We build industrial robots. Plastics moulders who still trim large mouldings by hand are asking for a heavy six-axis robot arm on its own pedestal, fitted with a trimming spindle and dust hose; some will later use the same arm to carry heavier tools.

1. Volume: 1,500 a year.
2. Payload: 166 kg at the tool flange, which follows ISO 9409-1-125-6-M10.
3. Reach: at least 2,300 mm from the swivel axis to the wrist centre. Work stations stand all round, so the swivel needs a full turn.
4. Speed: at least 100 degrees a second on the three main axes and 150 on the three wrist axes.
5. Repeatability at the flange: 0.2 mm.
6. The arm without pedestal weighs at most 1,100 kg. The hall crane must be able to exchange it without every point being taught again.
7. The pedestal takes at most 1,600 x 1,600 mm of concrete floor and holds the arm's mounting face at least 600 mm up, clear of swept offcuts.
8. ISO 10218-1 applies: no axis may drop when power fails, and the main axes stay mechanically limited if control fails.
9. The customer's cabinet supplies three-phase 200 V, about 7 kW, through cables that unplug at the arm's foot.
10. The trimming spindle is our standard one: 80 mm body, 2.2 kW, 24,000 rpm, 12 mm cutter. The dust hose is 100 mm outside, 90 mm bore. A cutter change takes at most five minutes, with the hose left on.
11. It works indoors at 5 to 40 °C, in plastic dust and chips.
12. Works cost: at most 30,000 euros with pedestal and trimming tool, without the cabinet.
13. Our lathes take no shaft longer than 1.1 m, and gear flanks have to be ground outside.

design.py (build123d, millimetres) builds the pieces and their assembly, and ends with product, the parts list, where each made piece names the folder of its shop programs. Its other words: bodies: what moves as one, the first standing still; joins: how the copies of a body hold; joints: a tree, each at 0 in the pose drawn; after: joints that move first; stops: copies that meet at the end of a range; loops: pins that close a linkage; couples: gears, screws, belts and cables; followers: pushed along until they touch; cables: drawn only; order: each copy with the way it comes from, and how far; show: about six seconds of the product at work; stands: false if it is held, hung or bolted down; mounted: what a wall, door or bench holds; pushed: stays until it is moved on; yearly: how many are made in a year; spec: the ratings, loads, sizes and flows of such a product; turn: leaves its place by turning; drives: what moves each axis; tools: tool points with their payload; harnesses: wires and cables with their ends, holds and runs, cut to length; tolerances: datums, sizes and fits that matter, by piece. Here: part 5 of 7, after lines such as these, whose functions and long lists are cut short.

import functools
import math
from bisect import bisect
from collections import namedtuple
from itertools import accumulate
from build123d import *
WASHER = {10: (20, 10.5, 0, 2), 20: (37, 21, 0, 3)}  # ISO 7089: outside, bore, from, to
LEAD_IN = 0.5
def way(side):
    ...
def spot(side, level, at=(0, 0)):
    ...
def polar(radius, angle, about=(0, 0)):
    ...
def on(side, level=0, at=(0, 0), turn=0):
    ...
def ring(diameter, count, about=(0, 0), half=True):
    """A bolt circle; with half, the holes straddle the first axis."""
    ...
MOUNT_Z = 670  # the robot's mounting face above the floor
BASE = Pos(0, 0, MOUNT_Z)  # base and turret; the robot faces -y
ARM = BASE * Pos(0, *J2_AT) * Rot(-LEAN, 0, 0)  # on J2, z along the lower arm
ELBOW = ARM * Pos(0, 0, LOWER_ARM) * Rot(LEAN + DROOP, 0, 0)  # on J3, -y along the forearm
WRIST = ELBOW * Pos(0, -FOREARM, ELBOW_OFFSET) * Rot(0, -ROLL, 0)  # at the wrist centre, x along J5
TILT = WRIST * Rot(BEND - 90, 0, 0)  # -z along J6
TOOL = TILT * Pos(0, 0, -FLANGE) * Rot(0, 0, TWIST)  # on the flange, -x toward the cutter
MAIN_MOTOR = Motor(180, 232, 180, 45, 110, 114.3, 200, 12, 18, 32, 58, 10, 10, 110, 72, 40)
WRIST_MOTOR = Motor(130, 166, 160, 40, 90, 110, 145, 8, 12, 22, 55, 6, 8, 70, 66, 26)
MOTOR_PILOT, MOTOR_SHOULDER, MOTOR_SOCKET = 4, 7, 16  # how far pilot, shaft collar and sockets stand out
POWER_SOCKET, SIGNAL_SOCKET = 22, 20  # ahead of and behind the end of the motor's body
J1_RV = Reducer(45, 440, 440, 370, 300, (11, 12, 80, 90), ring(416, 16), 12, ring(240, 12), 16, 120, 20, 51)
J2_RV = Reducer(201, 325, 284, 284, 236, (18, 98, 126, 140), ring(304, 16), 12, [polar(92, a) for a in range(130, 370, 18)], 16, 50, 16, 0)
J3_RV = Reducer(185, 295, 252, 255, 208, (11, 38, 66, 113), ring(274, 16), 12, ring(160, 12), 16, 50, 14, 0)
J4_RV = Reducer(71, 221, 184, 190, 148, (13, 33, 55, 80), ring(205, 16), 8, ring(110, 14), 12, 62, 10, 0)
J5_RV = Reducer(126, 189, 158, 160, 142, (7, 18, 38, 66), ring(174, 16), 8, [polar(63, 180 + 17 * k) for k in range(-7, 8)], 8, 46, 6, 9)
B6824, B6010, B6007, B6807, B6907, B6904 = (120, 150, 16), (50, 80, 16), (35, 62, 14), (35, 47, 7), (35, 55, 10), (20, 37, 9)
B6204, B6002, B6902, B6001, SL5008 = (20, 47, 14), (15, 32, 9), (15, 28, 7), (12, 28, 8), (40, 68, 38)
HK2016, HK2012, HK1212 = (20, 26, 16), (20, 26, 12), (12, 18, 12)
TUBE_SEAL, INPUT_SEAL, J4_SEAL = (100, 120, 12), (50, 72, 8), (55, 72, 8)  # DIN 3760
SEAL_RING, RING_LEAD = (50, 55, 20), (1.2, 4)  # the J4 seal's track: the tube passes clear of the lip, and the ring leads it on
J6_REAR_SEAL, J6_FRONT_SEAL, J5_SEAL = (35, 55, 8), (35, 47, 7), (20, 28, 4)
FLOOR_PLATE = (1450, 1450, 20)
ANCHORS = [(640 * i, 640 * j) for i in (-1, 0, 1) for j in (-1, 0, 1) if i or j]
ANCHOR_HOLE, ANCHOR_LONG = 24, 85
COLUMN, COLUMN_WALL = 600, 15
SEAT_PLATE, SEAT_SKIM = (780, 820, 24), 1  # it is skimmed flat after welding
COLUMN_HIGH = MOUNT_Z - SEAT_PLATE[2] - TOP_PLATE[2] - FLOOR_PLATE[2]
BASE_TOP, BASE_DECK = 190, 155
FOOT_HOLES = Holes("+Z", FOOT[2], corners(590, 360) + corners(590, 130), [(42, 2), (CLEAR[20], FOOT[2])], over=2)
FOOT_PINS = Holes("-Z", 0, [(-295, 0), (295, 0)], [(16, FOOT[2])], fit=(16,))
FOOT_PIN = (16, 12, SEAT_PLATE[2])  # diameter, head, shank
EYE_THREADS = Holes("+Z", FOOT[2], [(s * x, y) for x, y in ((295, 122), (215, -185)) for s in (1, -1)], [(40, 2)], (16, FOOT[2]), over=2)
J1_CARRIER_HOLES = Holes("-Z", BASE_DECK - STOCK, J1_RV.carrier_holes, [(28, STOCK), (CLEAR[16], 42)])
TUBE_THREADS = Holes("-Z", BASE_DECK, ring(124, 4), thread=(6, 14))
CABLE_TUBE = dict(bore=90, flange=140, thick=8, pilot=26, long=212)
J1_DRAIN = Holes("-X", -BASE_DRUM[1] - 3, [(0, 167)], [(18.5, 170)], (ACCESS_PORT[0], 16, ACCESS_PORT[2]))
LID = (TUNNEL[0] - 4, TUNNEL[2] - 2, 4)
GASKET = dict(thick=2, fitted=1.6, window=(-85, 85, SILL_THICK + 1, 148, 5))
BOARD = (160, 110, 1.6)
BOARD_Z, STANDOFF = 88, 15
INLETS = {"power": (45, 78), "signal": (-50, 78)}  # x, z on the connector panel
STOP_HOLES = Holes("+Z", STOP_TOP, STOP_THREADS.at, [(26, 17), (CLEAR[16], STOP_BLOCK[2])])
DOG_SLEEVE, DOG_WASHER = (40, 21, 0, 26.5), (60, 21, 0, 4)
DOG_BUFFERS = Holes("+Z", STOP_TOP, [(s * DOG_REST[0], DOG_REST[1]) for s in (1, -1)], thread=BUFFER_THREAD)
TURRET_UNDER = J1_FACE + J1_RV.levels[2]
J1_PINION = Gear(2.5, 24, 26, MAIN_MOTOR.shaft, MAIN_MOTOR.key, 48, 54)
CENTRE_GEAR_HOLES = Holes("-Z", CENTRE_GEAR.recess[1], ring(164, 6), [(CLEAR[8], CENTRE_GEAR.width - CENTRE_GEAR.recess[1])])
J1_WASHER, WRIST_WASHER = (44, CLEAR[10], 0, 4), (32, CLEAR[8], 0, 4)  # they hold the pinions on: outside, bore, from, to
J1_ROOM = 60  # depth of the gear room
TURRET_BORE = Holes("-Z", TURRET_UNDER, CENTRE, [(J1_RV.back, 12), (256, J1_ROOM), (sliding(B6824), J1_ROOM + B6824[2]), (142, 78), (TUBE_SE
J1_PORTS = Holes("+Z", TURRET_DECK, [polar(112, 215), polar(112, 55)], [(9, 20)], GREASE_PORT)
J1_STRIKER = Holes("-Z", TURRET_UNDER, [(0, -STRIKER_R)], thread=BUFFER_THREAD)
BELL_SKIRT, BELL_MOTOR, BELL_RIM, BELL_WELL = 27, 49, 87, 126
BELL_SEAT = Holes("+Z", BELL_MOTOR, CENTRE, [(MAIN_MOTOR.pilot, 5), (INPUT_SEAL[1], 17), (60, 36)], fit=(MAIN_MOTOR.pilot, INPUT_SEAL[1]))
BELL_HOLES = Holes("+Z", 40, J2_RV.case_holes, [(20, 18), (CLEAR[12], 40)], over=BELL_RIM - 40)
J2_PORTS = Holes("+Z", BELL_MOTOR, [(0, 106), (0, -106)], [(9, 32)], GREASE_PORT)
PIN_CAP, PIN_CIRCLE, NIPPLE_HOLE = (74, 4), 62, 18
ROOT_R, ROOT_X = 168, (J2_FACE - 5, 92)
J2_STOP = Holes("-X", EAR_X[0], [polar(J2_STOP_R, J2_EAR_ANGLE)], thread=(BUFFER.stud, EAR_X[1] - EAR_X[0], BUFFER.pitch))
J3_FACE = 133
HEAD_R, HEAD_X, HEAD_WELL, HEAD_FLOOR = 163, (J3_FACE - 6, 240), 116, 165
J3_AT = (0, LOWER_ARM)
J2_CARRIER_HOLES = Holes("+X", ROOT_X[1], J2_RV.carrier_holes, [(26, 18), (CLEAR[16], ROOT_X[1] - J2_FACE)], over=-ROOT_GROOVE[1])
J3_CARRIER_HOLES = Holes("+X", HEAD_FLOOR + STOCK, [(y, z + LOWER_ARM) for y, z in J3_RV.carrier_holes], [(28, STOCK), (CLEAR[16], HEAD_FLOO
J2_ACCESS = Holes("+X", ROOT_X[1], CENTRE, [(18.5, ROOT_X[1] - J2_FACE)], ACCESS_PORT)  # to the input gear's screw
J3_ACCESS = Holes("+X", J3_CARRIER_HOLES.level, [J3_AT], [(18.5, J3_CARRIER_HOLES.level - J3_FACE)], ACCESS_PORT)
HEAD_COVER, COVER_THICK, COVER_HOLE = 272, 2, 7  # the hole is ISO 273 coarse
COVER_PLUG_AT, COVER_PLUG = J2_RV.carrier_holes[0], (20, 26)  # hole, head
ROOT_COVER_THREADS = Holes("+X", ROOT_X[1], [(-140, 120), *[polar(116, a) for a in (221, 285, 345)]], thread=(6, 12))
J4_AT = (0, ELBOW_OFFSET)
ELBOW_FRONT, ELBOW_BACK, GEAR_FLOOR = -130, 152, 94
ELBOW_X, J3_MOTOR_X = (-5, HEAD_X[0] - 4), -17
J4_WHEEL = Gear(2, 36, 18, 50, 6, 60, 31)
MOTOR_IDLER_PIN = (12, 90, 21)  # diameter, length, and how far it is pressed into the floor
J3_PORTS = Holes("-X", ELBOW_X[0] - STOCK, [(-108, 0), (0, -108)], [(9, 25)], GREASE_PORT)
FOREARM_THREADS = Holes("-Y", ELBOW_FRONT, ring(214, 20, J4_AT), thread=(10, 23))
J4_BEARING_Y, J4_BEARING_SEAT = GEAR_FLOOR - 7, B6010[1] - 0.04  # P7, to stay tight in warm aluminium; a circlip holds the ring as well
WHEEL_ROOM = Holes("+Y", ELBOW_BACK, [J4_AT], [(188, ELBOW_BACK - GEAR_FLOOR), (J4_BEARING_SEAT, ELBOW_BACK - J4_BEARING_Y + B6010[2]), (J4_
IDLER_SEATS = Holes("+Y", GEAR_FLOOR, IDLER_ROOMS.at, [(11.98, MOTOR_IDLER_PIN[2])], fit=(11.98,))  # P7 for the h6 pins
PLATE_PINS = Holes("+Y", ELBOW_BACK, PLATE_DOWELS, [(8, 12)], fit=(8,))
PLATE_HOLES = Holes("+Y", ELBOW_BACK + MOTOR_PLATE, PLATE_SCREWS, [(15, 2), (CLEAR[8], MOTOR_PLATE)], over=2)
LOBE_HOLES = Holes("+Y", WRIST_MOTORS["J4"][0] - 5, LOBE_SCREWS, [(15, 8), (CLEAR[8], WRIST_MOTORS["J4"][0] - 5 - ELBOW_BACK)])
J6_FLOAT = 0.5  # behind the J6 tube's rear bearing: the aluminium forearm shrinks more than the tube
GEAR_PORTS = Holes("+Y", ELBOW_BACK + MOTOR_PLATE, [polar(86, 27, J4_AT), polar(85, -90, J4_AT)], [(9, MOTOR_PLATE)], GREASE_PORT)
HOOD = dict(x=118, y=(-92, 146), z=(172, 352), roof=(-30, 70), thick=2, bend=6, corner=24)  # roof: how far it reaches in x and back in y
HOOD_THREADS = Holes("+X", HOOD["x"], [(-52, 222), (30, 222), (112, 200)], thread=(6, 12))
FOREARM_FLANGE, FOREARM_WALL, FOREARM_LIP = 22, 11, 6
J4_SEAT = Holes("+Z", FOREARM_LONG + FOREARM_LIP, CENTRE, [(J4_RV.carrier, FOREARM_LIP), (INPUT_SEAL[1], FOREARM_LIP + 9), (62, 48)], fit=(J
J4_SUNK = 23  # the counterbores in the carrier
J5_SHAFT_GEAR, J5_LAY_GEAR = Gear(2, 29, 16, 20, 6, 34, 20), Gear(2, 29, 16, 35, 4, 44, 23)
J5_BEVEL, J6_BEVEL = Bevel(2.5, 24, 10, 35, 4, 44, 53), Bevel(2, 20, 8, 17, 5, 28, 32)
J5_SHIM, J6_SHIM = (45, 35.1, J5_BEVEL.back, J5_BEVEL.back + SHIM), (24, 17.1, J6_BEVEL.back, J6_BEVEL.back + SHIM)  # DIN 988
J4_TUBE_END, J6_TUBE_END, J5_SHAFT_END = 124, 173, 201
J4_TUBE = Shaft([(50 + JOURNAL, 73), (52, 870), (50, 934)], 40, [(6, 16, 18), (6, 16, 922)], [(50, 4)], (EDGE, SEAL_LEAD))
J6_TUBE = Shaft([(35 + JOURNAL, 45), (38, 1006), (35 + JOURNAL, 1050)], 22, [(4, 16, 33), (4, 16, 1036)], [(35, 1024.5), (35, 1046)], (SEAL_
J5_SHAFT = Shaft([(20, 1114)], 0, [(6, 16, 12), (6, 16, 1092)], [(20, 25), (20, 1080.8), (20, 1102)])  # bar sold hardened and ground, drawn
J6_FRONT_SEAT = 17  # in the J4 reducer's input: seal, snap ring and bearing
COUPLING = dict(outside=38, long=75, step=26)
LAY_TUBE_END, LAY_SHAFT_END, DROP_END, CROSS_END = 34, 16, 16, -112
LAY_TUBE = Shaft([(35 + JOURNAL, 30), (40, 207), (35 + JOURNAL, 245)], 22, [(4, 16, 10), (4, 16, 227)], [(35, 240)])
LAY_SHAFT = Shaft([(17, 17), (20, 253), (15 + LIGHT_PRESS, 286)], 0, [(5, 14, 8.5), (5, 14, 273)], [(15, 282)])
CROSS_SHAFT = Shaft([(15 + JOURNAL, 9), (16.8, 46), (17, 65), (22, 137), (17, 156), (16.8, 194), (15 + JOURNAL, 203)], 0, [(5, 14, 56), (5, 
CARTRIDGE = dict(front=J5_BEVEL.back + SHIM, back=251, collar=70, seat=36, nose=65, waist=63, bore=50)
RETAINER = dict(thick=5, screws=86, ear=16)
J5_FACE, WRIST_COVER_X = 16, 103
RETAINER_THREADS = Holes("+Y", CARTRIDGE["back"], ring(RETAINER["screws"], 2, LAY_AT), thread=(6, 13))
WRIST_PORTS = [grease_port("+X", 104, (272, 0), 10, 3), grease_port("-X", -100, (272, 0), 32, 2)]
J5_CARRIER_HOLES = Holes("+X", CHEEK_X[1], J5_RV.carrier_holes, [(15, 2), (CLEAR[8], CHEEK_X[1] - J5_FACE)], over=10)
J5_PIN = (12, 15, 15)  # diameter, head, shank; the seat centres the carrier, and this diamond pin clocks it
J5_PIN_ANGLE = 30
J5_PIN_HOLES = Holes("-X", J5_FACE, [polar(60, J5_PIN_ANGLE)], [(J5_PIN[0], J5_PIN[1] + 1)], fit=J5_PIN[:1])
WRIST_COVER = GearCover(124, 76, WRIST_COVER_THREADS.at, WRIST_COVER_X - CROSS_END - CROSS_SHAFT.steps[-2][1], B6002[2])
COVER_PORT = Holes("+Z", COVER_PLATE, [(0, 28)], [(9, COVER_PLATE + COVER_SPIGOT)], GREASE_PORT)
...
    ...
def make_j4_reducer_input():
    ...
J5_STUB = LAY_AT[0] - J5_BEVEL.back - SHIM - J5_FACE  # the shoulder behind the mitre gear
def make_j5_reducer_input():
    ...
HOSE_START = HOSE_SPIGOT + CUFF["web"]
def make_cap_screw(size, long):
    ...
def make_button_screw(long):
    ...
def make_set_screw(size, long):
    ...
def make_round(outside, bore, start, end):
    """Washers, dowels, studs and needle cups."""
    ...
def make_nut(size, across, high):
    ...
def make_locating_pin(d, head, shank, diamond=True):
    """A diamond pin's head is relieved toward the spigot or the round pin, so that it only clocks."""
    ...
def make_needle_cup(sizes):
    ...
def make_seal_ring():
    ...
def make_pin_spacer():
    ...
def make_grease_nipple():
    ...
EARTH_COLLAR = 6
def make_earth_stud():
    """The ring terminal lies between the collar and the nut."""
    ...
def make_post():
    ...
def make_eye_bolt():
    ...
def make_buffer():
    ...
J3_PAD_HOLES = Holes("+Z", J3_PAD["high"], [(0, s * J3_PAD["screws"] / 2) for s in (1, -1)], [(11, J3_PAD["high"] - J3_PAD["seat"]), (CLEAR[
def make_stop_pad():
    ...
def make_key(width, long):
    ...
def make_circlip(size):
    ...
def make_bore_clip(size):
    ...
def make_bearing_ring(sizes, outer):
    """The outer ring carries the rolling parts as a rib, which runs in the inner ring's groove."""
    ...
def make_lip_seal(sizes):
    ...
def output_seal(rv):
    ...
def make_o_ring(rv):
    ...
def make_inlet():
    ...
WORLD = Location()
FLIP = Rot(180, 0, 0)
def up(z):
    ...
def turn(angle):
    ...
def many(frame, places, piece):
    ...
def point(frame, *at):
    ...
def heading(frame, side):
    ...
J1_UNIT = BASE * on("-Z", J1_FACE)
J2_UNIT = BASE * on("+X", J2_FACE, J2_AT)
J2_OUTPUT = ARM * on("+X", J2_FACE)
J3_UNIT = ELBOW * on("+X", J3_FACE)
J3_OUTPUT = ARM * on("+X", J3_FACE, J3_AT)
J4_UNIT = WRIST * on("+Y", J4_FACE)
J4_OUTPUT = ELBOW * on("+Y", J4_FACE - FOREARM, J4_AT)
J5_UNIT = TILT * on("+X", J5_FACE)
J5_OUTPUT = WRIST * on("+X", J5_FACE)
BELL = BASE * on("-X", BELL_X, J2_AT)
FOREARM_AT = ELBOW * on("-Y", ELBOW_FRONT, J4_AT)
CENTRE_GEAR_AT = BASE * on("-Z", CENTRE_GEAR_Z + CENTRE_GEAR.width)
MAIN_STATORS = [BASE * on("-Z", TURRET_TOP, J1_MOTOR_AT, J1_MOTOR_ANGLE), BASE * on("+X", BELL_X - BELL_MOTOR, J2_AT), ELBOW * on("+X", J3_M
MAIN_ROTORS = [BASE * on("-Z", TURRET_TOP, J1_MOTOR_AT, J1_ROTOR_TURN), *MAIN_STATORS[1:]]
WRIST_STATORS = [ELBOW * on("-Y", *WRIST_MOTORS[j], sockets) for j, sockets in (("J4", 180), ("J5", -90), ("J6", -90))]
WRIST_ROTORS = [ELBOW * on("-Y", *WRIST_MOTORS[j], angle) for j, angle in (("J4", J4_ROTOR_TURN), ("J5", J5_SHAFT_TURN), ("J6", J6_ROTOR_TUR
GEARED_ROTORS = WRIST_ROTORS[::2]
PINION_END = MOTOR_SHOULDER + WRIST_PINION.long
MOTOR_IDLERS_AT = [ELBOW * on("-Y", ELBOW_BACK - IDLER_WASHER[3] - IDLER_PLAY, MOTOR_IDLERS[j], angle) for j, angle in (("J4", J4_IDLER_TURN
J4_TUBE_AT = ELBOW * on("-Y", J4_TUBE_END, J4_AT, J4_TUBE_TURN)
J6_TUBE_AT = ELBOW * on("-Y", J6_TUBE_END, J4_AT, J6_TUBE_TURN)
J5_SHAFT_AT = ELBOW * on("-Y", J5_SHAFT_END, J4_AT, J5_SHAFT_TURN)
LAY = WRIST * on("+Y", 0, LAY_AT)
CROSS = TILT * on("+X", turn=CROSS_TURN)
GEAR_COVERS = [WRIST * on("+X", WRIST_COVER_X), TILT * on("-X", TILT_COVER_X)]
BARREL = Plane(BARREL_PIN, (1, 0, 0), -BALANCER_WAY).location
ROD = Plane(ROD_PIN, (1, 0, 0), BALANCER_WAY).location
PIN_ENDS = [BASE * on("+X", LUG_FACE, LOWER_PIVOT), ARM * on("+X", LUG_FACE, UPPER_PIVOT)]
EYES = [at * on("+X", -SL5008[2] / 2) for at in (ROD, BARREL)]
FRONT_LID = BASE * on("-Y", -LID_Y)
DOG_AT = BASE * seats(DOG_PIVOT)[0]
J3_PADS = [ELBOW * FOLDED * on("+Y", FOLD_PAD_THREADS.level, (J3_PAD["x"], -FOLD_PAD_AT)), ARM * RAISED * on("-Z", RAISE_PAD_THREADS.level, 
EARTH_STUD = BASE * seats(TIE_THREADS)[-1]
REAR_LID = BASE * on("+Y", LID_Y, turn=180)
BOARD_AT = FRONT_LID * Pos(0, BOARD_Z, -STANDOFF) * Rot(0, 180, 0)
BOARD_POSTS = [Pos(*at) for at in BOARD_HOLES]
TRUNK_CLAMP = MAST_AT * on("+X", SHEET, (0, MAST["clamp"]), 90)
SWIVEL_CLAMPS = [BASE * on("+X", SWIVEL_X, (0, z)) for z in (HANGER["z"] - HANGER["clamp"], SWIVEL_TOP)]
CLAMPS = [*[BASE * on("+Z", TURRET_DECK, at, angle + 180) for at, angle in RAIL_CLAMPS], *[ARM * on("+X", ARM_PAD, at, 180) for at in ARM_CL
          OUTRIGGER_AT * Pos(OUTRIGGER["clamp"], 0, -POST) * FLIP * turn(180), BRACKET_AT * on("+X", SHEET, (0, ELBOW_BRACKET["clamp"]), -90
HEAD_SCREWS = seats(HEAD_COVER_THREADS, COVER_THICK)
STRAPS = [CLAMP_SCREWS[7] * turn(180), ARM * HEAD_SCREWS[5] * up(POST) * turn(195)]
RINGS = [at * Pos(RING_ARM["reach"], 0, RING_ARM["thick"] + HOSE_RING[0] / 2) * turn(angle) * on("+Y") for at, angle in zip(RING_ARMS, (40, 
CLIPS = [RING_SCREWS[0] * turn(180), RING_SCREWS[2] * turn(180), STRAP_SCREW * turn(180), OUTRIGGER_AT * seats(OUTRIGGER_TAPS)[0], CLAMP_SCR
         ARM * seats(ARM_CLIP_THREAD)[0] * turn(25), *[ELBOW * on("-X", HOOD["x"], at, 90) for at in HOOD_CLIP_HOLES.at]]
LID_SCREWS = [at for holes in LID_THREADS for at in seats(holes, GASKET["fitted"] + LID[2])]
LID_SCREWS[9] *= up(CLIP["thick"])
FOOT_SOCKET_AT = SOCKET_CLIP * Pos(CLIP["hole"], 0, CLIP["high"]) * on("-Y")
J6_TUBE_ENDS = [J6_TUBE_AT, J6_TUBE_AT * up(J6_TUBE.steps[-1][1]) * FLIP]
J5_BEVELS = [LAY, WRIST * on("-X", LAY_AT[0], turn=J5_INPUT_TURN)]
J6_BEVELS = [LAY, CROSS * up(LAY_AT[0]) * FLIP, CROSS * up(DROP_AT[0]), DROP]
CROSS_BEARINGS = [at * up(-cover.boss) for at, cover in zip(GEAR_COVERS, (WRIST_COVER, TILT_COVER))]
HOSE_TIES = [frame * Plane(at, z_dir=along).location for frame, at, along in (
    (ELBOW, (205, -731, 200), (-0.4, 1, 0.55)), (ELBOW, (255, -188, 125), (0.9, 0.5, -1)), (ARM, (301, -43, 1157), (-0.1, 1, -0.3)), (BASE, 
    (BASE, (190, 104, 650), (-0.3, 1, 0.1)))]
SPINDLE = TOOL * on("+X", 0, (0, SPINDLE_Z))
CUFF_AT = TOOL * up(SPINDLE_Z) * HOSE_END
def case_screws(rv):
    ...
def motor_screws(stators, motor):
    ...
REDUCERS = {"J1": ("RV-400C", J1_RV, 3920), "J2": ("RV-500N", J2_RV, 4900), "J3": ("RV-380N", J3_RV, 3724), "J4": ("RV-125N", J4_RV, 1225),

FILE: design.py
def each(name, last, first=1):
    return [f"{name}-{k}" for k in range(first, last + 1)]


def rings(name, k=1):
    return [f"{name} outer ring-{k}", f"{name} inner ring-{k}"]


def motor(kind, k):
    return [f"{kind} motor {part}-{k}" for part in ("stator", "rotor", "brake", "encoder")]


def gearing(joint):
    return [f"{joint} {part}" for part in ("reducer case-1", "reducer carrier-1", "reducer input gear-1", "main bearing-1", "main bearing-2", "output seal-1", "O-ring-1")]


def put(copies, frame=None, side="+Z", travel=120):
    step = {"put": [copies] if isinstance(copies, str) else copies}
    return step if frame is None else {**step, "from": heading(frame, side), "travel": travel}


def move(frame, side, far):
    return [far * v for v in heading(frame, side)]


def group(name, *steps):
    return {"group": name, "steps": list(steps)}


def hinge(name, parent, moves, frame, side, at=(0, 0), level=0, **more):
    return {"name": name, "type": "hinge", "on": parent, "moves": moves, "at": point(frame, *spot(side, level, at)), "axis": heading(frame, side), **more}


def spins(name, parent, frame, side, at=(0, 0), level=0):
    return hinge(name, parent, name, frame, side, at, level)


def geared(follows, drive, ratio, follower, driver):
    return {"follows": follows, "drive": drive, "ratio": ratio, "between": [follower, driver]}


def reduced(follows, joint, sign):
    return {**geared(follows, joint, sign * REDUCERS[joint][1].ratio, f"{joint} reducer input gear-1", f"{joint} reducer carrier-1"), "unit": True}


def on_carrier(rv):
    """Turns of the input against the carrier, for one against the case."""
    return (rv.ratio - 1) / rv.ratio


def drive(joint, kind, k, rated, peak, speed, **more):
    return {"joint": joint, "by": motor(kind, k)[:2], "rated": rated, "peak": peak, "speed": speed, "brake": True, **more}


def seated(name, housing, journal, k=1):
    return [[f"{name} outer ring-{k}", housing, "press"], [f"{name} inner ring-{k}", journal, "press"]]


def floating(name, journal, k=1):
    """The outer ring slides in its seat."""
    return [f"{name} inner ring-{k}", journal, "press"]


def close_bores(holes, position):
    return [{"at": list(spot(holes.side, holes.level, at) - 4 * way(holes.side)), "d": holes.steps[0][0], "size": "H7", "position": position} for at in holes.at]


def hose_tie(body_name, frame, slant=0):
    """A cord round the hose; with slant, it lies aslant by so much on each side."""
    r = HOSE_D / 2 + 2
    return {"d": HOSE_TIE, "finish": "black rubber", "through": [led(body_name, frame * turn(a), (r, 0, polar(slant, a)[0]), (0, r, -polar(slant, a)[1])) for a in range(0, 361, 60)]}


def clipped(body_name, k, toward):
    return led(body_name, CLIPS[k], (CLIP["hole"], 0, CLIP["high"]), toward)


def led(body_name, frame, at, toward):
    return [body_name, point(frame, *at), heading(frame, toward)]


# ---------------------------------------------------------------- wiring
POWER, SIGNAL = 1, -1  # the side of the twin clamps that each harness takes
SERVOS = [("Main", k + 1, at, MAIN_MOTOR) for k, at in enumerate(MAIN_STATORS)] + [("Wrist", k + 1, at, WRIST_MOTOR) for k, at in enumerate(WRIST_STATORS)]
DRAIN_WIRE = ("SHIELD", "grey", 0)
ENCODER_CORES = [("+5V", "red", 0.1), ("GND", "black", 0.1), ("SD{}+", "blue", 0.02), ("SD{}-", "violet", 0.02), ("BAT{1}", "orange", 0.001), ("GND", "brown", 0.001), DRAIN_WIRE]
FEED_CORES = [("+5V", "red", 0.3), ("GND", "black", 0.3)] * 2 + [(net.format(axis), colour, amps) for axis in range(1, 7) for net, colour, amps in ENCODER_CORES[2:4]] + [DRAIN_WIRE]
EARTH_RING = {"on": "Earth stud-1", "by": "ring M6", "at": point(EARTH_STUD, 0, 0, EARTH_COLLAR), "out": [0, 1, 0], "row": [0, 0, -1]}
TIE_DROP, TIE_ASIDE = 36, (20, -16, -11, -11)
# Free lengths: from hold to hold up the robot, and of the branches to the six motors.
TRUNK_LENGTHS = {POWER: (360, 760, 545, 440, 264, 680, 202, 448, 1125), SIGNAL: (355, 760, 625, 360, 249, 700, 202, 465, 1140)}
BRANCH_LENGTHS = {POWER: (390, 965, 455, 695, 295, 380), SIGNAL: (450, 1055, 565, 730, 300, 395)}


def motor_plugs(side):
    plugs = {}
    for axis, (kind, k, at, sizes) in enumerate(SERVOS, 1):
        if side == POWER:
            plug = {"on": f"{kind} motor stator-{k}", "by": "M40 6" if kind == "Main" else "M17 6", "at": point(at, sizes.square / 2 + MOTOR_SOCKET, 0, POWER_SOCKET - sizes.body)}
        else:
            plug = {"on": f"{kind} motor encoder-{k}", "by": "M12 8", "at": point(at, sizes.cap_d / 2 + MOTOR_SOCKET, 0, -SIGNAL_SOCKET - sizes.body)}
        plugs[f"J{axis}"] = {**plug, "out": heading(at, "+X"), "keyed": f"insert coded for J{axis}"}
    for name, frame, toward in (("J1", BASE, (1, 1, 0)), ("J4", ELBOW, "+Y"), ("J5", ELBOW, "-Y"), ("J6", ELBOW, "+X")):  # angled plugs
        plugs[name]["exit"] = heading(frame, toward)
    return plugs


def harness_holds(side):
    names = ["foot", "head", *[f"c{k}" for k in range(len(CLAMPS) + 1)]]
    copies = [*each("Trunk clamp", 3, 2), "Trunk clamp-1", *each("Harness clamp", len(CLAMPS))]
    holds = {name: {"by": copy, "at": point(at, side * CLAMP["spread"] / 2, 0, CLAMP["high"] / 2), "along": heading(at, "+Y")} for name, copy, at in zip(names, copies, [*SWIVEL_CLAMPS, TRUNK_CLAMP, *CLAMPS])}
    return {**holds, "tie": tied(0 if side == POWER else 1)}


def tied(post):
    x, y = TIE_THREADS.at[post]
    return {"tie": f"Tie post-{post + 1}", "at": point(BASE, x + TIE_ASIDE[post], y, TIE_THREADS.level - TIE_DROP), "along": [0, 1, 0]}


def harness_runs(side):
    """Up the axis of J1, down behind the shoulder, along the turret's rail, in a loop over J2, up the lower arm and in a loop behind J3."""
    base, swivel, arch, back, rail, shoulder, root, arm, elbow = TRUNK_LENGTHS[side]
    apart = side * CLAMP["spread"] / 2
    bow = [point(BASE, *at) for at in ((apart / 2, 68 + apart, SWIVEL_TOP + 90), (10 + apart, 115 + apart, 680))]
    trunk = [["tie", base, point(BASE, 0, side * 100, 22), "foot", swivel, "head", arch, *bow, "c0", back, point(BASE, 105, 320 + apart, 460), "c1"],
             ["c1", rail, "c2", shoulder, point(BASE, 250, -190 - apart, 400), point(BASE, 290, -280 - apart, 560), "c3", root, "c4", arm, "c5"],
             ["c5", elbow, point(ARM, 210, 270 - apart, 1030), point(ELBOW, 235, 280 - apart, 150), point(ELBOW, 170, 272 - apart, 310), "c6"]]
    ways = [("c0", BASE, [(-40, 345 - apart, 510 - apart)]),
            ("c0", BASE, [(-60, 390, 500 - apart), (-310 + apart, 270, 540 - apart), (-300 + apart, 0, 610)]),
            ("c6", ELBOW, [(80, 260 - apart, 70), (-20, 250, -10), (-110 + apart, 235, 0)]),
            ("c6", ELBOW, [(80, 320 - apart, 90), (0, 480 - apart, 110), (-100 + apart, 490 - apart, 250)]),
            ("c6", ELBOW, [(60, 260 - apart, 90)]),
            ("c6", ELBOW, [(60, 280 - apart, 60), (-30, 330 - apart, 50)])]
    branches = [[hold, long, *[point(frame, *at) for at in through], f"J{axis}"] for axis, ((hold, frame, through), long) in enumerate(zip(ways, BRANCH_LENGTHS[side]), 1)]
    covers = ["grey sleeve", *["grey conduit 29"] * 2]  # the conduit keeps the loose wires from kinking in the loops, and lets them twist
    return [{"via": via, "cover": cover} for via, cover in zip(trunk, covers)] + [{"via": via, "cover": "sleeve"} if side == POWER else via for via in branches]


def motor_wires(axis):
    size, amps = ("10 mm2 PTFE", 33) if axis <= 3 else ("2.5 mm2 PTFE", 12)
    cores = [(f"U{axis}", size, "red", amps), (f"V{axis}", size, "white", amps), ("PE", size, "green-yellow", 0), (f"BRAKE{axis}+", "AWG20", "yellow", 1), (f"BRAKE{axis}-", "AWG20", "blue", 1), (f"W{axis}", size, "black", amps)]
    return [[net, f"inlet.{6 * (axis - 1) + pin}", f"J{axis}.{pin}", f"{gauge} {colour} flex 600 V", load] for pin, (net, gauge, colour, load) in enumerate(cores, 1)]


def encoder_cable(axis):
    cores = [[net.format(axis, (axis + 1) // 2), str(pin), str(pin), colour, amps] for pin, (net, colour, amps) in enumerate(ENCODER_CORES, 1)]
    return {"kind": "3x2x0.25 screened twisted-pair robot cable", "d": 6.1, "from": f"board{axis}", "to": f"J{axis}", "cores": cores}


def inlet(name):
    (x, z), (socket, pins, amps, mm2) = INLETS[name], {"power": ("Base socket-1", 40, 40, 10), "signal": ("Signal socket-1", 64, 10, 0.37)}[name]
    return {"on": socket, "by": f"heavy-duty {pins}", "at": point(REAR_LID, -x, z, LID[2] - 12), "out": [0, -1, 0], "row": [0, 0, 1], "amps": amps, "mm2": mm2, "keyed": "coding pins"}


# ---------------------------------------------------------------- dust hose and spindle conduit
def run_of(body_name, frame, *places):
    return [led(body_name, frame, *place) for place in places]


def stations(run, step):
    """Places at about this step on the smooth curve through a run."""
    places = []
    for (name, a, u), (_, b, v) in zip(run, run[1:]):
        curve = Edge.make_spline([a, b], [u, v], scale=False)
        count = round(curve.length / step) or 1
        places += [led(name, WORLD, curve @ (k / count), tuple(curve % (k / count))) for k in range(count)]
    return places + run[-1:]


def hose_spiral(run):
    d, lead, steps = HOSE_RIB.values()
    out, radius, places = Vector(1, 1, 1), (HOSE_D - d) / 2 + 3, []
    for name, at, along in stations(run, lead / steps):
        along = Vector(along)
        out = (out - along * out.dot(along)).normalized().rotate(Axis((0, 0, 0), along), 360 / steps)
        places.append(led(name, WORLD, Vector(at) + out * radius, tuple(along.cross(out) * math.tau * radius + along * lead)))
    return places


HOSE_FINISH = "#c6c2dc plastic"
THROUGH = ((0, 0, 0), "+Z")
THROUGH_RING = [((0, 0, side * HOSE_RING[2] / 2), "+Z") for side in (-1, 1)]
# The spiral hose of 90 bore, run by run; between the runs it stretches and bends with the joints. It goes on to a bag collector.
HOSE_RUNS = [
    [led("flange", CUFF_AT, (0, 0, HOSE_START + CUFF["socket"]), "+Z"),
     *run_of("flange", TOOL, ((331, 171, -223), (-0.5, 1, 0.7)), ((280, 190, -155), (-0.7, -0.4, 1)), ((218, 42, -113), (-1, -0.7, -0.2)), ((161, 33, -114), (-1, 0.3, 0.2)), ((122, 60, -90), (-0.6, 1, 0.9)))],
    run_of("wrist", WRIST, ((-39, 187, -200), (0.9, 0.5, 1)), ((38, 185, -165), (1, -0.4, 0)), ((138, 56, -176), (0.7, -1, 0.9)), ((165, 43, -123), (0.4, 0.3, 1)))
    + run_of("wrist", RINGS[0], THROUGH) + run_of("wrist", WRIST, ((178, 158, -35), (0.25, 1, 0)), ((204, 198, -82), (0.4, 0.3, -1))),
    run_of("elbow", ELBOW, ((244, -915, 70), (0.3, 1, 0.2)), ((244, -850, 118), (-0.2, 1, 1))) + run_of("elbow", HOSE_TIES[0], THROUGH) + run_of("elbow", ELBOW, ((118, -465, 330), (-0.4, 1, 0.4)))
    + run_of("elbow", RINGS[1], *THROUGH_RING) + run_of("elbow", ELBOW, ((134, -190, 284), (0.6, -0.1, -1))) + run_of("elbow", HOSE_TIES[1], THROUGH),
    [led("lower arm", HOSE_TIES[2], *THROUGH), led("lower arm", STRAPS[1], (STRAP["hole"], 0, 8), "+Y"), *run_of("lower arm", ARM, ((303, 53, 905), (0.1, 0, -1)), ((359, 32, 477), (0.1, 0.3, -1))),
     led("lower arm", STRAPS[0], (STRAP["hole"], 0, 8), "-Y")],
    [led("turret", HOSE_TIES[3], *THROUGH), *run_of("turret", BASE, ((299, -60, 526), (-0.7, 1, 0.4)), ((261, -12, 556), (-0.8, 1, 0.9))), led("turret", HOSE_TIES[4], *THROUGH),
     led("turret", BASE, (203, 217, 519), (0.4, 0.1, -1))],
    run_of("base", BASE, ((258, 226, 400), (0.35, 0.25, -1)), ((480, 295, -60), (0.05, -0.15, -1)), ((470, 200, -400), "-Z")) + run_of("base", WORLD, ((560, 310, 75), "+X"), ((1150, 370, 54), "+X"))]
# The spindle's conduit lies behind the hose along the forearm, and hangs in a loop at each joint. It ends in the socket at the foot, where the inverter's cable plugs in.
SHOULDER_LOOP = run_of("turret", BASE, ((212, -117, 566), (0.4, -0.5, -1)), ((290, -157, 472), (1, 0, -0.5)), ((370, -137, 446), (1, 0.5, -0.1)), ((350, 54, 512), (-1, 0.6, 0.2)))
CONDUIT_WAY = [
    led("flange", SPINDLE, (0, 0, SPINDLE_X[1] + 14), "+Z"), *run_of("flange", TOOL, ((268, -27, -143), (-0.1, -0.4, 1)), ((197, -63, -56), (-1, -0.2, 0.5))),
    *[led("flange", TOOL * turn(angle), (CONDUIT_LOOP, 0, z), "-Y") for angle, z in ((-80, -34), (-140, -34), (160, -36), (100, -36))],
    *run_of("wrist", WRIST, ((180, 80, -266), (1, -0.6, -0.4)), ((251, -59, -288), (0, -1, 0.2)), ((214, -151, -144), (-0.3, 0.2, 1)), ((146, -15, 10), (-0.2, 1, 0.3))), clipped("wrist", 0, "-Y"),
    led("wrist", WRIST, (126, 219, -39), (0, 0.6, -1)), *run_of("elbow", ELBOW, ((134, -866, 74), (0, 1, -0.5)), ((110, -660, 198), (-0.2, 0.8, 1)), ((27, -434, 332), (-0.5, 1, 0))), clipped("elbow", 1, "-Y"),
    led("elbow", ELBOW, (38, -160, 326), (0.9, 1, 0.1)), *[led("elbow", at, (CLIP["hole"], 0, CLIP["high"]), "+Y") for at in CLIPS[6:]],
    *run_of("elbow", ELBOW, ((102, 257, 339), (0.2, 1, -0.4)), ((172, 309, 170), (0.5, -0.6, -1))),
    clipped("lower arm", 2, "-Y"), led("lower arm", ARM, (285, 232, 899), (-0.2, 0.5, -1)), clipped("lower arm", 3, "-Y"), led("lower arm", ARM, (295, 278, 428), (0, -0.2, -1)), clipped("lower arm", 5, "+Y"),
    *SHOULDER_LOOP, led("turret", BASE, (207, 86, 547), (-1, 0.1, 0.3)), clipped("turret", 4, "-Y"),
    led("turret", BASE, (135, 330, 545), (0.4, 0.4, -1)), led("base", BASE, (200, 400, 250), (0, 0.4, -1)),
    *run_of("base", WORLD, ((330, 540, 250), "-Z"), ((240, 512, 156), (-1, -0.3, 0)), ((150, 485, 250), "+Z")), led("base", FOOT_SOCKET_AT, (0, 0, -FOOT_SOCKET["tail"]), "+Z")]


if __name__ == "__main__":
    assembly = Compound(children=[
        WORLD * make_floor_plate(),  # Floor plate-1
        *many(up(FLOOR_PLATE[2]), [turn(90 * k) * on("-Y", COLUMN_WALL - COLUMN / 2, (-COLUMN / 2, 0)) for k in range(4)], make_column_wall()),  # Column wall
        up(FLOOR_PLATE[2] + COLUMN_HIGH) * make_top_plate(),  # Top plate-1
        up(MOUNT_Z - SEAT_PLATE[2]) * make_seat_plate(),  # Seat plate-1
        *many(up(ANCHOR_LONG), [Pos(*at) for at in ANCHORS], make_round(20, 0, -ANCHOR_LONG, 0)),  # Anchor stud
        *many(up(FLOOR_PLATE[2]), [Pos(*at) for at in ANCHORS], make_round(*WASHER[20])),  # Anchor washer
        *many(up(FLOOR_PLATE[2] + 3), [Pos(*at) for at in ANCHORS], make_nut(20, 30, 18)),  # Anchor nut
        BASE * make_base(),  # Base-1
        BASE * seats(FOOT_PINS, -FOOT_PIN[1])[0] * make_locating_pin(*FOOT_PIN, diamond=False),  # Foot round pin-1
        BASE * seats(FOOT_PINS, -FOOT_PIN[1])[1] * make_locating_pin(*FOOT_PIN),  # Foot diamond pin-1

        *many(BASE, seats(J1_DRAIN, -3), make_set_screw(20, 10)),  # J1 drain plug
        *many(BASE, seats(FOOT_HOLES), make_round(*WASHER[20])),  # Foot washer
        *many(BASE, seats(FOOT_HOLES, 3), make_cap_screw(20, 60)),  # Foot screw
        *many(BASE, seats(EYE_THREADS), make_eye_bolt()),  # Eye bolt
        FRONT_LID * make_battery_lid(),  # Battery lid-1
        REAR_LID * make_connector_panel(),  # Connector panel-1
        *many(WORLD, [at * up(-GASKET["fitted"]) for at in (FRONT_LID, REAR_LID)], make_lid_gasket()),  # Lid gasket
        *many(BASE, LID_SCREWS, make_button_screw(16)),  # Lid screw
        BOARD_AT * make_battery_board(),  # Battery board-1
        *many(BOARD_AT * up(-STANDOFF), BOARD_POSTS, make_nut(3, 5.5, STANDOFF)),  # Board standoff
        *many(BOARD_AT, [at * end for end in (up(BOARD[2]), up(-STANDOFF - LID[2]) * FLIP) for at in BOARD_POSTS], make_cap_screw(3, 8)),  # Board screw
        REAR_LID * Pos(-INLETS["power"][0], INLETS["power"][1], LID[2]) * make_inlet(),  # Base socket-1
        REAR_LID * Pos(-INLETS["signal"][0], INLETS["signal"][1], LID[2]) * make_inlet(),  # Signal socket-1
        *many(REAR_LID, seats(PANEL_THREADS, 4), make_cap_screw(4, 8)),  # Socket screw
        *many(BASE, seats(TIE_THREADS)[:-1], make_post()),  # Tie post
        EARTH_STUD * make_earth_stud(),  # Earth stud-1
        BASE * make_stop_block(),  # Stop block-1
        *many(BASE, seats(STOP_HOLES), make_cap_screw(16, 50)),  # Stop block screw
        *many(BASE, seats(DOG_BUFFERS) + seats(J1_STRIKER), make_buffer()),  # J1 stop buffer
        DOG_AT * up(0.05) * make_stop_dog(),  # Stop dog-1
        DOG_AT * make_dog_sleeve(),  # Dog sleeve-1
        DOG_AT * up(DOG_SLEEVE[3]) * make_round(*DOG_WASHER),  # Dog washer-1
        DOG_AT * up(DOG_SLEEVE[3] + DOG_WASHER[3]) * make_cap_screw(20, 60),  # Dog screw-1
        BASE * up(BASE_DECK) * make_cable_tube(),  # Cable tube-1
        *many(BASE, seats(TUBE_THREADS, CABLE_TUBE["thick"]), make_cap_screw(6, 20)),  # Cable tube screw
        *many(BASE * up(BASE_DECK), [up(CABLE_TUBE["long"]), up(-CABLE_TUBE["thick"]) * FLIP], make_cable_tube_bush()),  # Cable tube bush
        J1_UNIT * make_reducer_case(J1_RV),  # J1 reducer case-1
        J1_UNIT * make_reducer_carrier(J1_RV),  # J1 reducer carrier-1
        J1_UNIT * make_j1_reducer_input(),  # J1 reducer input gear-1
        *many(J1_UNIT, map(up, ball_rows(J1_RV)), make_main_bearing(J1_RV)),  # J1 main bearing
        J1_UNIT * up(-J1_RV.levels[0]) * FLIP * make_lip_seal(output_seal(J1_RV)),  # J1 output seal-1
        J1_UNIT * up(o_ring_z(J1_RV)) * make_o_ring(J1_RV),  # J1 O-ring-1
        *many(BASE, seats(J1_CARRIER_HOLES), make_cap_screw(16, 55)),  # J1 carrier screw
        *many(J1_UNIT, case_screws(J1_RV), make_cap_screw(12, 40)),  # J1 case screw
        CENTRE_GEAR_AT * make_centre_gear(),  # Centre gear-1
        *many(CENTRE_GEAR_AT, seats(CENTRE_GEAR_HOLES), make_cap_screw(8, 25)),  # Centre gear screw
        BASE * up(TURRET_UNDER + J1_ROOM) * make_bearing_ring(B6824, True),  # Centre gear bearing outer ring-1
        BASE * up(TURRET_UNDER + J1_ROOM) * make_bearing_ring(B6824, False),  # Centre gear bearing inner ring-1
        BASE * make_turret(),  # Turret-1
        BASE * on("-Z", TURRET_UNDER + TURRET_BORE.steps[4][1]) * make_lip_seal(TUBE_SEAL),  # Cable tube seal-1
        *many(WORLD, MAIN_STATORS, make_motor_stator(MAIN_MOTOR)),  # Main motor stator
        *many(WORLD, MAIN_ROTORS, make_motor_rotor(MAIN_MOTOR)),  # Main motor rotor
        *many(WORLD, MAIN_STATORS, make_motor_brake(MAIN_MOTOR)),  # Main motor brake
        *many(WORLD, MAIN_STATORS, make_motor_encoder(MAIN_MOTOR)),  # Main motor encoder
        *many(WORLD, motor_screws(MAIN_STATORS, MAIN_MOTOR), make_cap_screw(12, 35)),  # Main motor screw
        *many(WORLD, WRIST_STATORS, make_motor_stator(WRIST_MOTOR)),  # Wrist motor stator
        *many(WORLD, WRIST_ROTORS, make_motor_rotor(WRIST_MOTOR)),  # Wrist motor rotor
        *many(WORLD, WRIST_STATORS, make_motor_brake(WRIST_MOTOR)),  # Wrist motor brake
        *many(WORLD, WRIST_STATORS, make_motor_encoder(WRIST_MOTOR)),  # Wrist motor encoder
        *many(WORLD, motor_screws(WRIST_STATORS, WRIST_MOTOR), make_cap_screw(8, 25)),  # Wrist motor screw
        MAIN_ROTORS[0] * up(MOTOR_SHOULDER + J1_PINION.long) * FLIP * make_j1_pinion(),  # J1 pinion-1
        MAIN_ROTORS[0] * up(MOTOR_SHOULDER + J1_PINION.long) * make_j1_end_plate(),  # J1 end plate-1
        MAIN_ROTORS[0] * up(MOTOR_SHOULDER + J1_PINION.long + J1_WASHER[3]) * make_cap_screw(10, 25),  # J1 pinion screw-1
        *many(BASE, seats(J1_PORTS), make_set_screw(10, 8)),  # J1 grease plug
        J2_UNIT * make_reducer_case(J2_RV),  # J2 reducer case-1
        J2_OUTPUT * make_reducer_carrier(J2_RV),  # J2 reducer carrier-1
        J2_UNIT * make_input_gear(J2_RV, J2_RV.levels[2] + BELL_MOTOR),  # J2 reducer input gear-1
        *many(J2_UNIT, map(up, ball_rows(J2_RV)), make_main_bearing(J2_RV)),  # J2 main bearing
        J2_UNIT * up(-J2_RV.levels[0]) * FLIP * make_lip_seal(output_seal(J2_RV)),  # J2 output seal-1
        J2_UNIT * up(o_ring_z(J2_RV)) * make_o_ring(J2_RV),  # J2 O-ring-1
        BELL * make_shoulder_bell(),  # Shoulder bell-1
        *many(BELL, seats(BELL_HOLES), make_cap_screw(12, 70)),  # J2 case screw
        *many(WORLD, [at * up(BELL_SEAT.steps[1][1] - INPUT_SEAL[2]) for at in MAIN_STATORS[1:]], make_lip_seal(INPUT_SEAL)),  # Input seal
        *many(WORLD, [at * up(MAIN_MOTOR.reach + 42) for at in MAIN_ROTORS[1:]], make_cap_screw(10, 60)),  # Input gear screw
        *many(BELL, seats(J2_PORTS), make_set_screw(10, 8)),  # J2 grease plug
        ARM * make_lower_arm(),  # Lower arm-1
        *many(ARM, seats(J2_STOP), make_buffer()),  # J2 stop buffer
        *many(ARM, seats(J2_CARRIER_HOLES), make_cap_screw(16, 55)),  # J2 carrier screw
        *many(ARM, seats(J2_ACCESS, -1) + seats(J3_ACCESS, -1), make_set_screw(20, 10)),  # Access plug
        ARM * on("+X", ROOT_X[1]) * make_shoulder_cover(),  # Shoulder cover-1
        *many(ARM, seats(ROOT_COVER_THREADS, COVER_THICK), make_button_screw(12)),  # Shoulder cover screw
        ARM * on("+X", ROOT_X[1] + COVER_THICK, COVER_PLUG_AT) * make_cover_plug(),  # Cover plug-1
        BARREL * make_balancer_barrel(),  # Balancer barrel-1
        ROD * make_balancer_rod(),  # Balancer rod-1
        ROD * make_balancer_eye(),  # Balancer eye-1
        *many(WORLD, EYES, make_bearing_ring(SL5008, True)),  # Eye bearing outer ring
        *many(WORLD, EYES, make_bearing_ring(SL5008, False)),  # Eye bearing inner ring
        *many(WORLD, [at * up(SL5008[2]) for at in EYES], make_bore_clip(SL5008[1])),  # Eye circlip
        *many(WORLD, [at * FLIP for at in EYES], make_pin_spacer()),  # Pin spacer
        *many(WORLD, [at * FLIP for at in PIN_ENDS], make_balancer_pin()),  # Balancer pin
        *many(WORLD, PIN_ENDS, make_pin_cap()),  # Pin cap
        *many(WORLD, [end * Pos(*at, PIN_CAP[1]) for end in PIN_ENDS for at in ring(PIN_CIRCLE, 6)], make_cap_screw(5, 16)),  # Pin cap screw
        *many(WORLD, PIN_ENDS, make_grease_nipple()),  # Grease nipple
        J3_UNIT * make_reducer_case(J3_RV),  # J3 reducer case-1
        J3_OUTPUT * make_reducer_carrier(J3_RV),  # J3 reducer carrier-1
        J3_UNIT * make_input_gear(J3_RV, J3_FACE - J3_MOTOR_X),  # J3 reducer input gear-1
        *many(J3_UNIT, map(up, ball_rows(J3_RV)), make_main_bearing(J3_RV)),  # J3 main bearing
        J3_UNIT * up(-J3_RV.levels[0]) * FLIP * make_lip_seal(output_seal(J3_RV)),  # J3 output seal-1
        J3_UNIT * up(o_ring_z(J3_RV)) * make_o_ring(J3_RV),  # J3 O-ring-1
        *many(J3_UNIT, case_screws(J3_RV), make_cap_screw(12, 55)),  # J3 case screw
        *many(ARM, seats(J3_CARRIER_HOLES), make_cap_screw(16, 55)),  # J3 carrier screw
        ARM * on("+X", HEAD_X[1], J3_AT) * make_elbow_cover(),  # Elbow cover-1
        *many(ARM, HEAD_SCREWS[:5], make_button_screw(12)),  # Elbow cover screw
        ELBOW * make_elbow_housing(),  # Elbow housing-1
        *many(ELBOW, seats(J3_PORTS), make_set_screw(10, 8)),  # J3 grease plug
        *many(WORLD, J3_PADS, make_stop_pad()),  # J3 stop buffer
        *many(WORLD, [at * seat for at in J3_PADS for seat in seats(J3_PAD_HOLES)], make_cap_screw(6, 12)),  # J3 buffer screw
        ELBOW * make_elbow_hood(),  # Elbow hood-1
        *many(ELBOW, seats(HOOD_THREADS, HOOD["thick"]), make_button_screw(12)),  # Hood screw
        ELBOW * make_motor_plate(),  # Motor plate-1
        *many(ELBOW, seats(PLATE_HOLES) + seats(LOBE_HOLES), make_cap_screw(8, 30)),  # Motor plate screw
        *many(ELBOW, seats(PLATE_PINS, -10), make_round(8, 0, 0, 20)),  # Motor plate dowel
        *many(ELBOW, seats(GEAR_PORTS), make_set_screw(10, 8)),  # Gearbox grease plug
        *many(WORLD, [at * up(PINION_END) * FLIP for at in GEARED_ROTORS], make_wrist_pinion()),  # Wrist pinion
        *many(WORLD, [at * up(PINION_END) for at in GEARED_ROTORS], make_wrist_end_plate()),  # Wrist end plate
        *many(WORLD, [at * up(PINION_END + WRIST_WASHER[3]) for at in GEARED_ROTORS], make_cap_screw(8, 25)),  # Wrist pinion screw
        MOTOR_IDLERS_AT[0] * make_j4_motor_idler(),  # J4 motor idler gear-1
        MOTOR_IDLERS_AT[1] * make_j6_motor_idler(),  # J6 motor idler gear-1
        *many(ELBOW, seats(IDLER_SEATS, -MOTOR_IDLER_PIN[2]), make_round(MOTOR_IDLER_PIN[0], 0, 0, MOTOR_IDLER_PIN[1])),  # Motor idler pin
        J4_TUBE_AT * make_j4_drive_tube(),  # J4 drive tube-1
        J4_TUBE_AT * up(J4_TUBE.steps[0][1] - SEAL_RING[2]) * make_seal_ring(),  # J4 seal track ring-1
        J4_TUBE_AT * up(J4_TUBE_END - J4_BEARING_Y - J4_WHEEL.long) * make_j4_gear(),  # J4 gear-1
        J4_TUBE_AT * up(J4_TUBE_END - J4_BEARING_Y) * make_bearing_ring(B6010, True),  # J4 tube bearing outer ring-1
        J4_TUBE_AT * up(J4_TUBE_END - J4_BEARING_Y) * make_bearing_ring(B6010, False),  # J4 tube bearing inner ring-1
        *many(J4_TUBE_AT, keys_on(J4_TUBE), make_key(6, 16)),  # J4 tube key
        *many(J4_TUBE_AT, clips_on(J4_TUBE), make_circlip(50)),  # J4 tube circlip
        ELBOW * on("+Y", J4_BEARING_Y, J4_AT) * make_bore_clip(B6010[1]),  # J4 bearing circlip-1
        ELBOW * on("+Y", ELBOW_BACK - WHEEL_ROOM.steps[-1][1], J4_AT) * make_lip_seal(J4_SEAL),  # J4 tube seal-1
        J6_TUBE_AT * make_j6_drive_tube(),  # J6 drive tube-1
        *many(WORLD, [at * up(STEADY_AT) for at in J6_TUBE_ENDS], make_needle_cup(HK2016)),  # Steady bearing
        *many(WORLD, [at * up(J5_SEAL[2]) * FLIP for at in J6_TUBE_ENDS], make_lip_seal(J5_SEAL)),  # J5 shaft seal
        ELBOW * on("-Y", ELBOW_BACK + B6007[2] + 2 * J6_FLOAT + J6_REAR_SEAL[2], J4_AT) * make_lip_seal(J6_REAR_SEAL),  # J6 tube rear seal-1
        J6_TUBE_AT * up(J6_TUBE.steps[1][1] + J6_FRONT_SEAT - J6_FRONT_SEAL[2]) * make_lip_seal(J6_FRONT_SEAL),  # J6 tube front seal-1
        J6_TUBE_AT * up(J6_TUBE.steps[1][1] + B6807[2]) * make_bore_clip(B6807[1]),  # J6 tube snap ring-1
        J6_TUBE_AT * up(J6_TUBE.steps[0][1]) * FLIP * make_j6_gear(),  # J6 gear-1
        J6_TUBE_AT * up(J6_TUBE_END - ELBOW_BACK - B6007[2]) * make_bearing_ring(B6007, True),  # J6 tube rear bearing outer ring-1
        J6_TUBE_AT * up(J6_TUBE_END - ELBOW_BACK - B6007[2]) * make_bearing_ring(B6007, False),  # J6 tube rear bearing inner ring-1
        J6_TUBE_AT * up(J6_TUBE.steps[1][1]) * make_bearing_ring(B6807, True),  # J6 tube front bearing outer ring-1
        J6_TUBE_AT * up(J6_TUBE.steps[1][1]) * make_bearing_ring(B6807, False),  # J6 tube front bearing inner ring-1
        J6_TUBE_AT * up(J6_TUBE.clips[1][1]) * FLIP * make_j6_tube_gear(),  # J6 tube gear-1
        *many(J6_TUBE_AT, keys_on(J6_TUBE), make_key(4, 16)),  # J6 tube key
        *many(J6_TUBE_AT, clips_on(J6_TUBE), make_circlip(35)),  # J6 tube circlip
        J5_SHAFT_AT * make_j5_drive_shaft(),  # J5 drive shaft-1
        WRIST_ROTORS[1] * up(MOTOR_SHOULDER + COUPLING["long"]) * FLIP * make_coupling(),  # J5 coupling-1
        J5_SHAFT_AT * up(J5_SHAFT.clips[2][1] - J5_SHAFT_GEAR.long) * make_j5_shaft_gear(),  # J5 shaft gear-1
        J5_SHAFT_AT * up(J5_SHAFT.steps[0][1] - B6904[2]) * make_bearing_ring(B6904, True),  # J5 shaft bearing outer ring-1
        J5_SHAFT_AT * up(J5_SHAFT.steps[0][1] - B6904[2]) * make_bearing_ring(B6904, False),  # J5 shaft bearing inner ring-1
        *many(J5_SHAFT_AT, keys_on(J5_SHAFT), make_key(6, 16)),  # J5 shaft key
        *many(J5_SHAFT_AT, clips_on(J5_SHAFT), make_circlip(20)),  # J5 shaft circlip
        FOREARM_AT * make_forearm(),  # Forearm-1
        *many(ELBOW, seats(FOREARM_THREADS, FOREARM_FLANGE), make_round(*WASHER[10])),  # Forearm washer
        *many(ELBOW, seats(FOREARM_THREADS, FOREARM_FLANGE + WASHER[10][3]), make_cap_screw(10, 45)),  # Forearm screw
        FOREARM_AT * up(J4_SEAT.level - J4_SEAT.steps[1][1]) * make_lip_seal(INPUT_SEAL),  # Forearm seal-1
        J4_UNIT * make_reducer_case(J4_RV),  # J4 reducer case-1
        J4_OUTPUT * make_reducer_carrier(J4_RV, through=True),  # J4 reducer carrier-1
        J4_OUTPUT * turn(-J4_TUBE_TURN) * make_j4_reducer_input(),  # J4 reducer input gear-1
        *many(J4_UNIT, map(up, ball_rows(J4_RV)), make_main_bearing(J4_RV)),  # J4 main bearing
        J4_UNIT * up(-J4_RV.levels[0]) * FLIP * make_lip_seal(output_seal(J4_RV)),  # J4 output seal-1
        J4_UNIT * up(o_ring_z(J4_RV)) * make_o_ring(J4_RV),  # J4 O-ring-1
        *many(J4_OUTPUT, [on("-Z", J4_SUNK - J4_RV.levels[3], at) for at in J4_RV.carrier_holes], make_cap_screw(12, 80)),  # J4 carrier screw
        *many(J4_UNIT, case_screws(J4_RV), make_cap_screw(8, 40)),  # J4 case screw
        WRIST * make_wrist_body(),  # Wrist body-1
        *many(WORLD, [GEAR_COVERS[0] * seats(COVER_PORT)[0], *[WRIST * seats(port)[0] for port in WRIST_PORTS]], make_set_screw(10, 8)),  # Wrist grease plug
        LAY * up(CARTRIDGE["front"]) * make_pinion_cartridge(),  # Pinion cartridge-1
        LAY * up(CARTRIDGE["back"]) * make_cartridge_retainer(),  # Cartridge retainer-1
        *many(WRIST, seats(RETAINER_THREADS, RETAINER["thick"]), make_cap_screw(6, 16)),  # Retainer screw
        LAY * up(LAY_TUBE_END) * make_lay_tube(),  # Lay tube-1
        *many(LAY, [up(CARTRIDGE["front"]), up(CARTRIDGE["back"] - B6907[2])], make_bearing_ring(B6907, True)),  # Lay tube bearing outer ring
        *many(LAY, [up(CARTRIDGE["front"]), up(CARTRIDGE["back"] - B6907[2])], make_bearing_ring(B6907, False)),  # Lay tube bearing inner ring
        LAY * up(CARTRIDGE["back"] + J5_LAY_GEAR.long) * FLIP * make_j5_lay_gear(),  # J5 lay gear-1
        *many(LAY * up(LAY_TUBE_END), keys_on(LAY_TUBE), make_key(4, 16)),  # Lay tube key
        *many(LAY * up(LAY_TUBE_END), clips_on(LAY_TUBE), make_circlip(35)),  # Lay tube circlip
        *many(WORLD, J5_BEVELS, make_mitre_gear(J5_BEVEL)),  # J5 bevel gear
        *many(WORLD, J5_BEVELS, make_round(*J5_SHIM)),  # J5 shim
        LAY * up(LAY_SHAFT_END) * make_lay_shaft(),  # Lay shaft-1
        LAY * up(LAY_TUBE_END + LEAD_IN) * make_needle_cup(HK2012),  # Lay shaft needle bearing-1
        LAY * up(LAY_TUBE_END + LAY_BEARING_AT) * make_bearing_ring(B6902, True),  # Lay shaft bearing outer ring-1
        LAY * up(LAY_TUBE_END + LAY_BEARING_AT) * make_bearing_ring(B6902, False),  # Lay shaft bearing inner ring-1
        LAY * up(LAY_TUBE_END + LAY_BEARING_AT + B6902[2]) * make_bore_clip(B6902[1]),  # Lay shaft snap ring-1
        LAY * up(LAY_SHAFT_END + LAY_SHAFT.clips[0][1]) * FLIP * make_j6_lay_gear(),  # J6 lay gear-1
        *many(LAY * up(LAY_SHAFT_END), keys_on(LAY_SHAFT), make_key(5, 14)),  # Lay shaft key
        *many(LAY * up(LAY_SHAFT_END), clips_on(LAY_SHAFT), make_circlip(15)),  # Lay shaft circlip
        *many(WORLD, J6_BEVELS, make_mitre_gear(J6_BEVEL)),  # J6 bevel gear
        *many(WORLD, J6_BEVELS, make_round(*J6_SHIM)),  # J6 shim
        CROSS * up(CROSS_END) * make_cross_shaft(),  # Cross shaft-1
        *many(CROSS * up(CROSS_END), keys_on(CROSS_SHAFT), make_key(5, 14)),  # Cross shaft key
        *many(WORLD, CROSS_BEARINGS, make_bearing_ring(B6002, True)),  # Cross shaft bearing outer ring
        *many(WORLD, CROSS_BEARINGS, make_bearing_ring(B6002, False)),  # Cross shaft bearing inner ring
        GEAR_COVERS[0] * make_wrist_cover(),  # Wrist cover-1
        *many(GEAR_COVERS[0], seats(cover_holes(WRIST_COVER)), make_cap_screw(5, 14)),  # Wrist cover screw
        J5_UNIT * make_reducer_case(J5_RV),  # J5 reducer case-1
        J5_OUTPUT * make_j5_reducer_carrier(),  # J5 reducer carrier-1
        J5_OUTPUT * turn(J5_INPUT_TURN) * make_j5_reducer_input(),  # J5 reducer input gear-1
        J5_OUTPUT * turn(J5_INPUT_TURN) * key_at(J5_BEVEL.bore, J5_BEVEL.key, J5_STUB + 10) * make_key(4, 16),  # J5 input key-1
        *many(J5_UNIT, map(up, ball_rows(J5_RV)), make_main_bearing(J5_RV)),  # J5 main bearing
        J5_UNIT * up(-J5_RV.levels[0]) * FLIP * make_lip_seal(output_seal(J5_RV)),  # J5 output seal-1
        J5_UNIT * up(o_ring_z(J5_RV)) * make_o_ring(J5_RV),  # J5 O-ring-1
        WRIST * on("+X", J5_FACE - J5_PIN[1], J5_PIN_HOLES.at[0], J5_PIN_ANGLE) * make_locating_pin(*J5_PIN),  # J5 carrier pin-1
        *many(WRIST, seats(J5_CARRIER_HOLES), make_cap_screw(8, 30)),  # J5 carrier screw
        *many(J5_UNIT, case_screws(J5_RV), make_cap_screw(8, 25)),  # J5 case screw
        TILT * make_tilt_housing(),  # Tilt housing-1
        *many(TILT, [seats(port)[0] for port in TILT_PORTS], make_set_screw(10, 8)),  # Tilt grease plug
        GEAR_COVERS[1] * make_tilt_cover(),  # Tilt cover-1
